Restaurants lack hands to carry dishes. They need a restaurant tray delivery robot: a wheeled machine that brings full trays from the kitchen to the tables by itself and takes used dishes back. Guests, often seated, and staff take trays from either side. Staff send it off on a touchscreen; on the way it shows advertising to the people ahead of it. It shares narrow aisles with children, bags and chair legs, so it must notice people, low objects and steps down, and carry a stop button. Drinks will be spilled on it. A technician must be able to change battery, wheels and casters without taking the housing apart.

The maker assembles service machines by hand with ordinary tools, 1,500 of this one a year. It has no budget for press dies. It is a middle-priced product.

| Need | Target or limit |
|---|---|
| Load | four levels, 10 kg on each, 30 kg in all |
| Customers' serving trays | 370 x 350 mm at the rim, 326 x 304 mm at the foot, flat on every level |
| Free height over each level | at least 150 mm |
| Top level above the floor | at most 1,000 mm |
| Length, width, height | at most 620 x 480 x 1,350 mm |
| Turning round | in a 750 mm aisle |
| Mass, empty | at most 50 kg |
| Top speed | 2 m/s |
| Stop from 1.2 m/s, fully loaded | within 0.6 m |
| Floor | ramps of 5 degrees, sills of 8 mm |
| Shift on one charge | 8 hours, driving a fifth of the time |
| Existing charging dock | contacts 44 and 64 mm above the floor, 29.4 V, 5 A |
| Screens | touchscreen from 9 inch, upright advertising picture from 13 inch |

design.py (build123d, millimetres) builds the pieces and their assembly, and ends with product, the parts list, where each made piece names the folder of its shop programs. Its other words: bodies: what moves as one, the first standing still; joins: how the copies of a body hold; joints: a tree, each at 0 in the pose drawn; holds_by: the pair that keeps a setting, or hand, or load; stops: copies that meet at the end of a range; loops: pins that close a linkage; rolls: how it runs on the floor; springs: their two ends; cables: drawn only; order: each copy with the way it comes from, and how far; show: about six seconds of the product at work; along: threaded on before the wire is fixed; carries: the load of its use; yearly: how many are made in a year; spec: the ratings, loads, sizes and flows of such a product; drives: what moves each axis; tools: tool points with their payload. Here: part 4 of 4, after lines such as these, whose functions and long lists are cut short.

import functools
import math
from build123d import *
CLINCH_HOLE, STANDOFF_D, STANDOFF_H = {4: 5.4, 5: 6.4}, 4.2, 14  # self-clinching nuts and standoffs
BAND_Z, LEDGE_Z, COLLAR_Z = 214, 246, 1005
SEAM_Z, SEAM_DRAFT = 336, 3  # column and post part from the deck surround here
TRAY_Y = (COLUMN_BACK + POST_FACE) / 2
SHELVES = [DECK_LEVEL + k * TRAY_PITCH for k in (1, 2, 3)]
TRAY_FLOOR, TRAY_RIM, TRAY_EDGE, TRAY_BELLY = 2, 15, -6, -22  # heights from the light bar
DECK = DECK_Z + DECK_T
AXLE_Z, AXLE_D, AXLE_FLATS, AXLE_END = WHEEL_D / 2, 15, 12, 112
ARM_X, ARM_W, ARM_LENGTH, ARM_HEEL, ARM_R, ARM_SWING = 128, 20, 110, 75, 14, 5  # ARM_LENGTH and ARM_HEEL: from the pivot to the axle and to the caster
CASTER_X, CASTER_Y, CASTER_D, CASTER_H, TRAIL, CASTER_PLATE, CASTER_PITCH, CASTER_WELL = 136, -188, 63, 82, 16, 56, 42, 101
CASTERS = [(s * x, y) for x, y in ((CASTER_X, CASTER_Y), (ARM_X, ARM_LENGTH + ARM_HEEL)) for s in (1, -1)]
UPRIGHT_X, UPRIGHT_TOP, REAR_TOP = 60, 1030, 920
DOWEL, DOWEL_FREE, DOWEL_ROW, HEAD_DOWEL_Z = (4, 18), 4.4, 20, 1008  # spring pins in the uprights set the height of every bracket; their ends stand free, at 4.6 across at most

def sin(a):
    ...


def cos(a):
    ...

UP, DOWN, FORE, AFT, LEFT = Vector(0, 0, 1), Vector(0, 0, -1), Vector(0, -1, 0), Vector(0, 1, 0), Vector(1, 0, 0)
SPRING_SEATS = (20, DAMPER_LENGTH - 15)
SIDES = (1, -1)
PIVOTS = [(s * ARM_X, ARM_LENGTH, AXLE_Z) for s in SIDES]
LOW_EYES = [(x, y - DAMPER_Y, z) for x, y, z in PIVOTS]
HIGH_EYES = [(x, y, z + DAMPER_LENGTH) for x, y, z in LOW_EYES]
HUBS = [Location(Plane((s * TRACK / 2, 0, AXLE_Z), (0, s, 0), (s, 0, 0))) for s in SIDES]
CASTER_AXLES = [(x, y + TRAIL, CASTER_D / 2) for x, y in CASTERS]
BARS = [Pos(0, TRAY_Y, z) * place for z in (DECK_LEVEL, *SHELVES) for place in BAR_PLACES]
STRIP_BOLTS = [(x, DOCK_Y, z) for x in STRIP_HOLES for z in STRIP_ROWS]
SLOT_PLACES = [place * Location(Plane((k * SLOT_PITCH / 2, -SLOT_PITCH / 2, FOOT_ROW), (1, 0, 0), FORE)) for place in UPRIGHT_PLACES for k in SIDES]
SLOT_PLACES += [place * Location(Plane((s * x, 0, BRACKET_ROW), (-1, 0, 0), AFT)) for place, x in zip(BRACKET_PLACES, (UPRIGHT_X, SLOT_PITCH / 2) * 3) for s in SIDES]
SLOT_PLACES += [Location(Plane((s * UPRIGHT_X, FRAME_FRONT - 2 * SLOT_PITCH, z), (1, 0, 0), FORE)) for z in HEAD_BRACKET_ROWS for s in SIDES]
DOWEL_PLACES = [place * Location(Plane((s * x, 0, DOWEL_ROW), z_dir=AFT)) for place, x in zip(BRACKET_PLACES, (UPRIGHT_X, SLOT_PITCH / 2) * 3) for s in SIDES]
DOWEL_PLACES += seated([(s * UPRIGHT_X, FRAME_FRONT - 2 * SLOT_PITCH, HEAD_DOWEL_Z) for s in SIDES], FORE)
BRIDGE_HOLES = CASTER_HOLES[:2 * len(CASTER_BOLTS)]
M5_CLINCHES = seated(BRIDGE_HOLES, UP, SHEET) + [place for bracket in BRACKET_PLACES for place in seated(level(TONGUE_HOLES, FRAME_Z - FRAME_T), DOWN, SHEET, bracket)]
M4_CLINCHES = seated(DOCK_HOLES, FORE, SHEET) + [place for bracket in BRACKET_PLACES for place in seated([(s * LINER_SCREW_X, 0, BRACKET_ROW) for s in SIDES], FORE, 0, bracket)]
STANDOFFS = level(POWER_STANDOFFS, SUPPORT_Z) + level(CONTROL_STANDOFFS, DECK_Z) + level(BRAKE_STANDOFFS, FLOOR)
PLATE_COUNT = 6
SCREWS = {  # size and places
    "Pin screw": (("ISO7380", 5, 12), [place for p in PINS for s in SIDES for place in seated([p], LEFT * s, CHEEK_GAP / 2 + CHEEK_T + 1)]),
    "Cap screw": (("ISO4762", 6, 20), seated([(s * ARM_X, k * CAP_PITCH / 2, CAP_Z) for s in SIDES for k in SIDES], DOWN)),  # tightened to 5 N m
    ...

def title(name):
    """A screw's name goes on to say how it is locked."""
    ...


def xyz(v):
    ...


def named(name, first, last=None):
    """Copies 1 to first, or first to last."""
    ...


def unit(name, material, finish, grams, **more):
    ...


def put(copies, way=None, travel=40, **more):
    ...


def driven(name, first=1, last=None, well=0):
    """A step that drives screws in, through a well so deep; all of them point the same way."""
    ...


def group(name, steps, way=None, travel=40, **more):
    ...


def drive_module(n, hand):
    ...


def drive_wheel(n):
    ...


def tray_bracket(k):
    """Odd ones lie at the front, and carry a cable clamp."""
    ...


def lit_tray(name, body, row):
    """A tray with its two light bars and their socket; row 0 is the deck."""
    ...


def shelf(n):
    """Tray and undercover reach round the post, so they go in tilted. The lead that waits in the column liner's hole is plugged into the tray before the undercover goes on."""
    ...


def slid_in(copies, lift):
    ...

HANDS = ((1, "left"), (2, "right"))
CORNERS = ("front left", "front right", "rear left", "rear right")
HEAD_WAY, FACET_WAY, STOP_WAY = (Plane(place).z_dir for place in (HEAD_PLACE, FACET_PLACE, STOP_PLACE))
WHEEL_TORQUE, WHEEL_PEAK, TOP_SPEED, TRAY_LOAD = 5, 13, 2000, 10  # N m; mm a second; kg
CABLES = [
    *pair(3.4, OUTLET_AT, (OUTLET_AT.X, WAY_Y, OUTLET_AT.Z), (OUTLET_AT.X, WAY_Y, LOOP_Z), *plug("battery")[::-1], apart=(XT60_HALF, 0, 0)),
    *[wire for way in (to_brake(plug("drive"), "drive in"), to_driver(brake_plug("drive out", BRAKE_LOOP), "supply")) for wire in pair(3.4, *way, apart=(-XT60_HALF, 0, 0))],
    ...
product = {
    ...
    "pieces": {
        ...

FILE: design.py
        "Standoff": {"bought": f"STANDOFF M3x{STANDOFF_H}"}, "Pin washer": {"bought": "ISO7089 M5"}, "Strip washer": {"bought": "ISO7089 M3"}, "Strip nut": {"bought": "ISO10511 M3"},
        **{title(name): {"bought": f"{kind} {'' if kind == 'TAPPING' else 'M'}{d}x{length}"} for name, ((kind, d, length), _) in SCREWS.items()},
        "Grey serving tray": unit("serving tray 370 x 350", "PP", "#5a5054 plastic", 330, prop=True), "Cream serving tray": unit("serving tray 370 x 350", "PP", "#cfcab0 plastic", 330, prop=True),
        "Plate": unit("dinner plate 220", "melamine", "#2c3020 plastic", 200, prop=True), "Cup": unit("cup 82 x 114", "melamine", "#4d563a plastic", 130, prop=True),
    },
    "bodies": {
        "chassis": ["Bottom plate-1"],
        **{f"{hand} arm": [f"Swing arm-{n}", *[f"Eye {part}-{n}" for part in ("bolt", "washer", "nut")], f"Axle cap-{n}", f"Motor stator-{n}", *named("Bush", 2 * n - 1, 2 * n), *named("Cap screw", 2 * n - 1, 2 * n),
                           f"Caster pad-{n}", *named("Pad screw", 2 * n - 1, 2 * n), f"Caster plate-{n + 2}", *named("Caster screw", 4 * n + 5, 4 * n + 8)] for n, hand in HANDS},
        **{f"{hand} wheel": [f"Motor rotor-{n}", f"Tyre-{n}", *named("Wheel bearing", 2 * n - 1, 2 * n)] for n, hand in HANDS},
        **{f"{hand} damper": [f"Damper body-{n}", f"Damper spring-{n}"] for n, hand in HANDS},
        **{f"{hand} damper rod": [f"Damper rod-{n}"] for n, hand in HANDS},
        **{f"{corner} {part}": [f"Caster {part}-{k + 1}"] for k, corner in enumerate(CORNERS) for part in ("fork", "wheel")},
    },
    "joins": [
        *[[f"Bush-{k}", f"Swing arm-{(k + 1) // 2}", "press"] for k in range(1, 5)],
        # Nuts and standoffs are clinched: the sheet flows into a groove under their knurl
        *[[f"M5 clinch nut-{k + 1}", "Caster bridge-1" if k < 8 else f"Tray bracket-{k // 2 - 3}", "press"] for k in range(len(M5_CLINCHES))],
        *[[f"M4 clinch nut-{k + 1}", f"Tray bracket-{k // 2}" if k > 1 else "Dock bracket-1", "press"] for k in range(len(M4_CLINCHES))],
        *[[f"Standoff-{k + 1}", ("Support plate-1", "Deck plate-1", "Dock bracket-1")[k // 4], "press"] for k in range(len(STANDOFFS))],
        *[[f"Dowel-{k + 1}", "Rear upright-1" if k % 4 > 1 else f"Front upright-{k % 2 + 1}", "press"] for k in range(len(DOWEL_PLACES))],
        *[["Deck tray-1", buffer, "press"] for buffer in named("Buffer", 5, 8)],
        # Grommets, edging, clamps, tray sockets, battery pad and tapes hold by their own adhesive backing; nobody spreads glue on them
        *[[copy, "Support plate-1", "glue"] for copy in (*named("Side grommet", 2), "Rear grommet-1")], *[[f"Cable clamp-{n}", f"Tray bracket-{2 * n - 1}", "glue"] for n in (1, 2, 3)],
        ["Lidar grommet-1", "Lidar seat-1", "glue"], ["Head grommet-1", "Head bracket-1", "glue"], ["Manhole edging-1", "Deck plate-1", "glue"], ["Battery pad-1", "Battery bay-1", "glue"],
        *[[copy, "Dock panel-1", "snap"] for copy in (*named("Ultrasonic sensor", 2), "Dock receiver-1", "Power switch-1", "Release switch-1")],
        ["Left insert-1", "Skirt-1", "glue"], ["Right insert-1", "Skirt-1", "glue"],
        *[[copy, "Fascia-1", "glue"] for copy in ("Camera window-1", "Lens window-1", *named("Lamp board", 2), *named("Lamp diffuser", 2))],
        ["Screen tape-1", "Head bezel-1", "glue"], ["Touch glass-1", "Screen tape-1", "glue"],
        *[[f"Bar carrier-{k}", f"Tray-{(k - 1) // 2}" if k > 2 else "Deck tray-1", "glue"] for k in range(1, len(BARS) + 1)],
        *[[f"Bar {part}-{k}", f"Bar carrier-{k}", "glue"] for k in range(1, len(BARS) + 1) for part in ("tape", "diffuser")], *[[f"Bar board-{k}", f"Bar tape-{k}", "glue"] for k in range(1, len(BARS) + 1)],
        *[[f"Tray socket-{k + 1}", tray, "glue"] for k, tray in enumerate(("Deck tray-1", *named("Tray", 3)))],
        ["Deck mat-1", "Deck tray-1", "rests"], *[[f"Shelf mat-{n}", f"Tray-{n}", "rests"] for n in (1, 2, 3)],
        ["Grey serving tray-1", "Shelf mat-2", "rests"], ["Cream serving tray-1", "Shelf mat-3", "rests"], ["Cup-1", "Cream serving tray-1", "rests"],
        *[[f"Plate-{k + 1}", f"Plate-{k}" if k else "Cream serving tray-1", "rests"] for k in range(PLATE_COUNT)],
    ],
    "joints": [
        *[joint for n, hand in HANDS for joint in (
            {"name": f"{hand} suspension", "type": "hinge", "on": "chassis", "moves": f"{hand} arm", "at": xyz(PIVOTS[n - 1]), "axis": [1, 0, 0], "range": [-ARM_SWING, ARM_SWING], "holds_by": "load"},  # a balance beam: the floor sets it
            {"name": f"{hand} wheel", "type": "hinge", "on": f"{hand} arm", "moves": f"{hand} wheel", "at": xyz(HUBS[n - 1].position), "axis": [1, 0, 0]},
            {"name": f"{hand} damper eye", "type": "hinge", "on": "chassis", "moves": f"{hand} damper", "at": xyz(HIGH_EYES[n - 1]), "axis": [1, 0, 0]},
            {"name": f"{hand} damper stroke", "type": "slide", "on": f"{hand} damper", "moves": f"{hand} damper rod", "at": xyz(LOW_EYES[n - 1]), "axis": [0, 0, 1], "range": [-6, 6]})],
        *[joint for k, corner in enumerate(CORNERS) for joint in (
            {"name": f"{corner} swivel", "type": "hinge", "on": ("chassis", "chassis", "left arm", "right arm")[k], "moves": f"{corner} fork", "at": [*CASTERS[k], CASTER_H - 9], "axis": [0, 0, 1]},
            {"name": f"{corner} caster", "type": "hinge", "on": f"{corner} fork", "moves": f"{corner} wheel", "at": xyz(CASTER_AXLES[k]), "axis": [1, 0, 0]})],
    ],
    "loops": [{"between": [f"{hand} damper rod", f"{hand} arm"], "at": xyz(LOW_EYES[n - 1]), "axis": [1, 0, 0]} for n, hand in HANDS],
    "stops": [{"joint": f"{hand} suspension", "at": k * ARM_SWING, "between": [f"Swing arm-{n}", f"Buffer-{n - k + 1}"]} for n, hand in HANDS for k in SIDES],
    "springs": [{"copy": f"Damper spring-{n}", "from": [f"{hand} damper rod", xyz(Vector(LOW_EYES[n - 1]) + UP * SPRING_SEATS[0])], "to": [f"{hand} damper", xyz(Vector(LOW_EYES[n - 1]) + UP * SPRING_SEATS[1])]} for n, hand in HANDS],
    "rolls": {"along": [0, -1, 0], "wheels": [[f"{hand} wheel", f"Tyre-{n}"] for n, hand in HANDS] + [[f"{corner} caster", f"Caster wheel-{k + 1}"] for k, corner in enumerate(CORNERS)]},
    # Direct drive. The motors brake and hold electrically; there is no mechanical brake, and with the release switch open 15 N push the laden robot.
    # The controller starts at 0.5 m/s2, brakes at 1.35, reverses at 0.3 m/s at most and takes mapped sills and slopes at that speed.
    # Stopped at a sill, it backs off 0.1 m, if the rear sensors find room, and takes a run.
    "drives": [{"joint": f"{hand} wheel", "by": [f"Motor stator-{n}", f"Motor rotor-{n}"], "rated": WHEEL_TORQUE, "peak": WHEEL_PEAK, "speed": round(math.degrees(TOP_SPEED / AXLE_Z), -1), "brake": False} for n, hand in HANDS],
    "tools": [{"on": f"Tray-{n}", "at": [0, TRAY_Y, z + TRAY_FLOOR], "payload_kg": TRAY_LOAD} for n, z in enumerate(SHELVES, 1)],
    "carries": [{"on": [tray], "newtons": 10 * TRAY_LOAD} for tray in ("Deck tray-1", *named("Tray", 3))],
    "cables": CABLES,
    # Cables are laid and plugged as their pieces go in; these steps are left out
    "order": [
        put("Bottom plate-1"), put(named("Buffer", 2), UP, 10), *drive_module(*HANDS[0]), *drive_module(*HANDS[1]), driven("Cheek screw"),
        *group("bridge", [put("Caster bridge-1"), put(named("M5 clinch nut", len(BRIDGE_HOLES)), UP, 5)], UP, 60), driven("Bridge screw"),
        *group("dock seat", [put("Dock bracket-1"), put(named("M4 clinch nut", 2), FORE, 5), put(named("Standoff", 9, 12), DOWN, 16)], UP, 130), driven("Bracket screw"), put("Brake board-1", UP, 130), driven("Board screw", 9),
        put(named("Lower post", 4), UP, 130), driven("Post screw", 1, 4), put(named("Speaker", 2), UP, 130), driven("Speaker screw"),
        *group("bay", [put("Battery bay-1"), put("Battery pad-1", DOWN, 80)], UP, 130), driven("Bay screw"),
        *group("dock", [put("Dock panel-1"), put([*named("Charging strip", 2), *named("Ultrasonic sensor", 2), "Dock receiver-1", "Power switch-1", "Release switch-1", "Charge socket-1"], AFT, 25), driven("Strip screw"),
                        put([*named("Ring lug", 2), "Socket nut-1"], FORE, 12), *[put(named(f"Strip {part}", len(STRIP_BOLTS)), FORE, 12) for part in ("washer", "nut")]], AFT, 50), driven("Dock screw", well=35),
        {"group": "sensor floor", "steps": [
            put("Support plate-1"), put([*named("Standoff", 4), *named("Buffer", 3, 4)], DOWN, 12), put([*named("Side grommet", 2), "Rear grommet-1"], UP, 8), put("Motor driver-1", DOWN, 20), driven("Driver screw"),
            *group("lidar", [put("Lidar seat-1"), put("Lidar grommet-1", DOWN, 8), put("Lidar-1", UP, 10), driven("Lidar screw")], UP, 20),
            *group("camera", [put("Camera bracket-1"), put("Depth camera-1", FACET_WAY, 20), driven("Camera screw")], FORE, 40), driven("Seat screw")]},
        put("@sensor floor", UP, 80), put(named("Upper post", 4), UP, 20),
        *group("skirt", [put("Skirt-1"), put("Left insert-1", LEFT, 10), put("Right insert-1", -LEFT, 10)], UP, 210), driven("Skirt screw", well=120),
        *group("fascia", [put("Fascia-1"), put(["Camera window-1", "Lens window-1"], FACET_WAY, 15), *[put(f"Lamp {part}-{n}", FORE, 15) for n, _ in HANDS for part in ("board", "diffuser")]], UP, 160), driven("Fascia screw"),
        put("Base cover-1", UP, 120), driven("Cover screw", well=55),

        *group("deck", [put("Deck plate-1"), put(named("Standoff", 5, 8), DOWN, 12), put(["Manhole edging-1", *named("Buffer", 5, 8)], UP, 12), put([*named("Front upright", 2), "Rear upright-1"], UP, 10), driven("Upright screw"), put(named("Slot nut", len(SLOT_PLACES)), UP, UPRIGHT_TOP - DECK),
                        put(named("Upright foot", 3), UP, UPRIGHT_TOP - DECK), driven("Foot screw"), *[driven("Slot screw", k, k + 1) for k in (1, 3, 5)],
                        put("Deck surround-1", UP, UPRIGHT_TOP - BAND_Z + 10), driven("Surround screw"),
                        *[put(named("Dowel", k, k + 1), Plane(DOWEL_PLACES[k]).z_dir, DOWEL[1]) for k in range(1, len(DOWEL_PLACES), 2)]], UP, 30), driven("Post screw", 5, 8),
        *[step for k in range(1, 7) for step in tray_bracket(k)],
        *group("neck", [put("Head bracket-1"), put("Head grommet-1", -HEAD_WAY, 8)], FORE, 60), driven("Slot screw", 19),
        put("Column liner-1", path=[[0, 110, 0], [0, 0, 900]]), driven("Liner screw", 1, 6, 10), put("Post liner-1", path=[[0, -110, 0], [0, 0, 900]]), driven("Liner screw", 7, well=10),
        {"group": "panel", "steps": [put("Front panel-1"), put("Display-1", AFT, 20), driven("Display screw")]},
        *group("column", [put("Column shell-1"), put("@panel", FORE, 30), driven("Panel screw"), put("Stop button-1", STOP_WAY, 40), put("Button nut-1", -STOP_WAY, 26)], FORE * cos(SEAM_DRAFT) + UP * sin(SEAM_DRAFT), 200), driven("Shell screw", 1, 6, 50),
        put("Post shell-1", AFT * cos(SEAM_DRAFT) + UP * sin(SEAM_DRAFT), 60), driven("Shell screw", 11, well=45),
        {"group": "face", "steps": [put("Head bezel-1"), put("Screen tape-1", HEAD_WAY, 10), put(["Touch glass-1", "Touch panel-1"], HEAD_WAY, 15)]},
        *group("head", [put("Head back-1"), put("Head board-1", HEAD_WAY, 30), driven("Head board screw"), put("Floor camera-1", HEAD_WAY, 30), driven("Floor camera screw"), put("@face", HEAD_WAY, 30), driven("Bezel screw", well=30)], HEAD_WAY, 40), driven("Head screw"),
        put("Hood liner-1", AFT, 160), driven("Shell screw", 7, 10, 60),
        *shelf(3), *shelf(2), *shelf(1),
        # Computer, boards, casters, wheels and battery go into the finished body, and come out the same way: through the manhole, or from below.
        # Motors and battery are plugged in through the open hatchway, through which the driver also comes out.
        # For the base shells, lidar, depth camera, speakers and dampers, the upper body is first lifted off its four posts.
        put("Computer-1", path=[[0, 0, 50], [0, 20, 0], [0, 0, 160], [340, 0, 0]]), driven("Computer screw", well=200), put("Power board-1", path=[[0, 0, 200], [340, 0, 0]]), slid_in("Control board-1", 40), driven("Board screw", 1, 8, 200),
        lit_tray("deck tray", "Deck tray-1", 0), slid_in("@deck tray", 30),
        *[put([f"Caster {part}-{k + 1}" for part in ("plate", "fork", "wheel")], DOWN, 50) for k in range(len(CASTERS))], driven("Caster screw"), *drive_wheel(1), *drive_wheel(2),
        put("Battery-1", DOWN, 80), put("Hatch-1", DOWN, 10), driven("Hatch screw"),
        slid_in(["Deck mat-1", *named("Shelf mat", 3)], 30), slid_in(["Grey serving tray-1", "Cream serving tray-1"], 20), *[slid_in(copy, 30) for copy in (*named("Plate", PLATE_COUNT), "Cup-1")],
    ],
    "show": [
        {"light": True, "seconds": 0.5}, {"move": {"roll": 700}, "seconds": 2.4},
        {"move": {f"{corner} swivel": 180 for corner in CORNERS}, "seconds": 0.8}, {"move": {"roll": 0}, "seconds": 2.4},
    ],
    # With every unit at its nameplate power and driving half of the time it draws 68 W and runs 5 hours, so it goes to its dock between rounds.
    "spec": {"size": [560, 430, 1200], "grams": 45000, "volts": 25.2, "watts": 40, "run_hours": 8},  # the head overhangs the 510 mm base
}
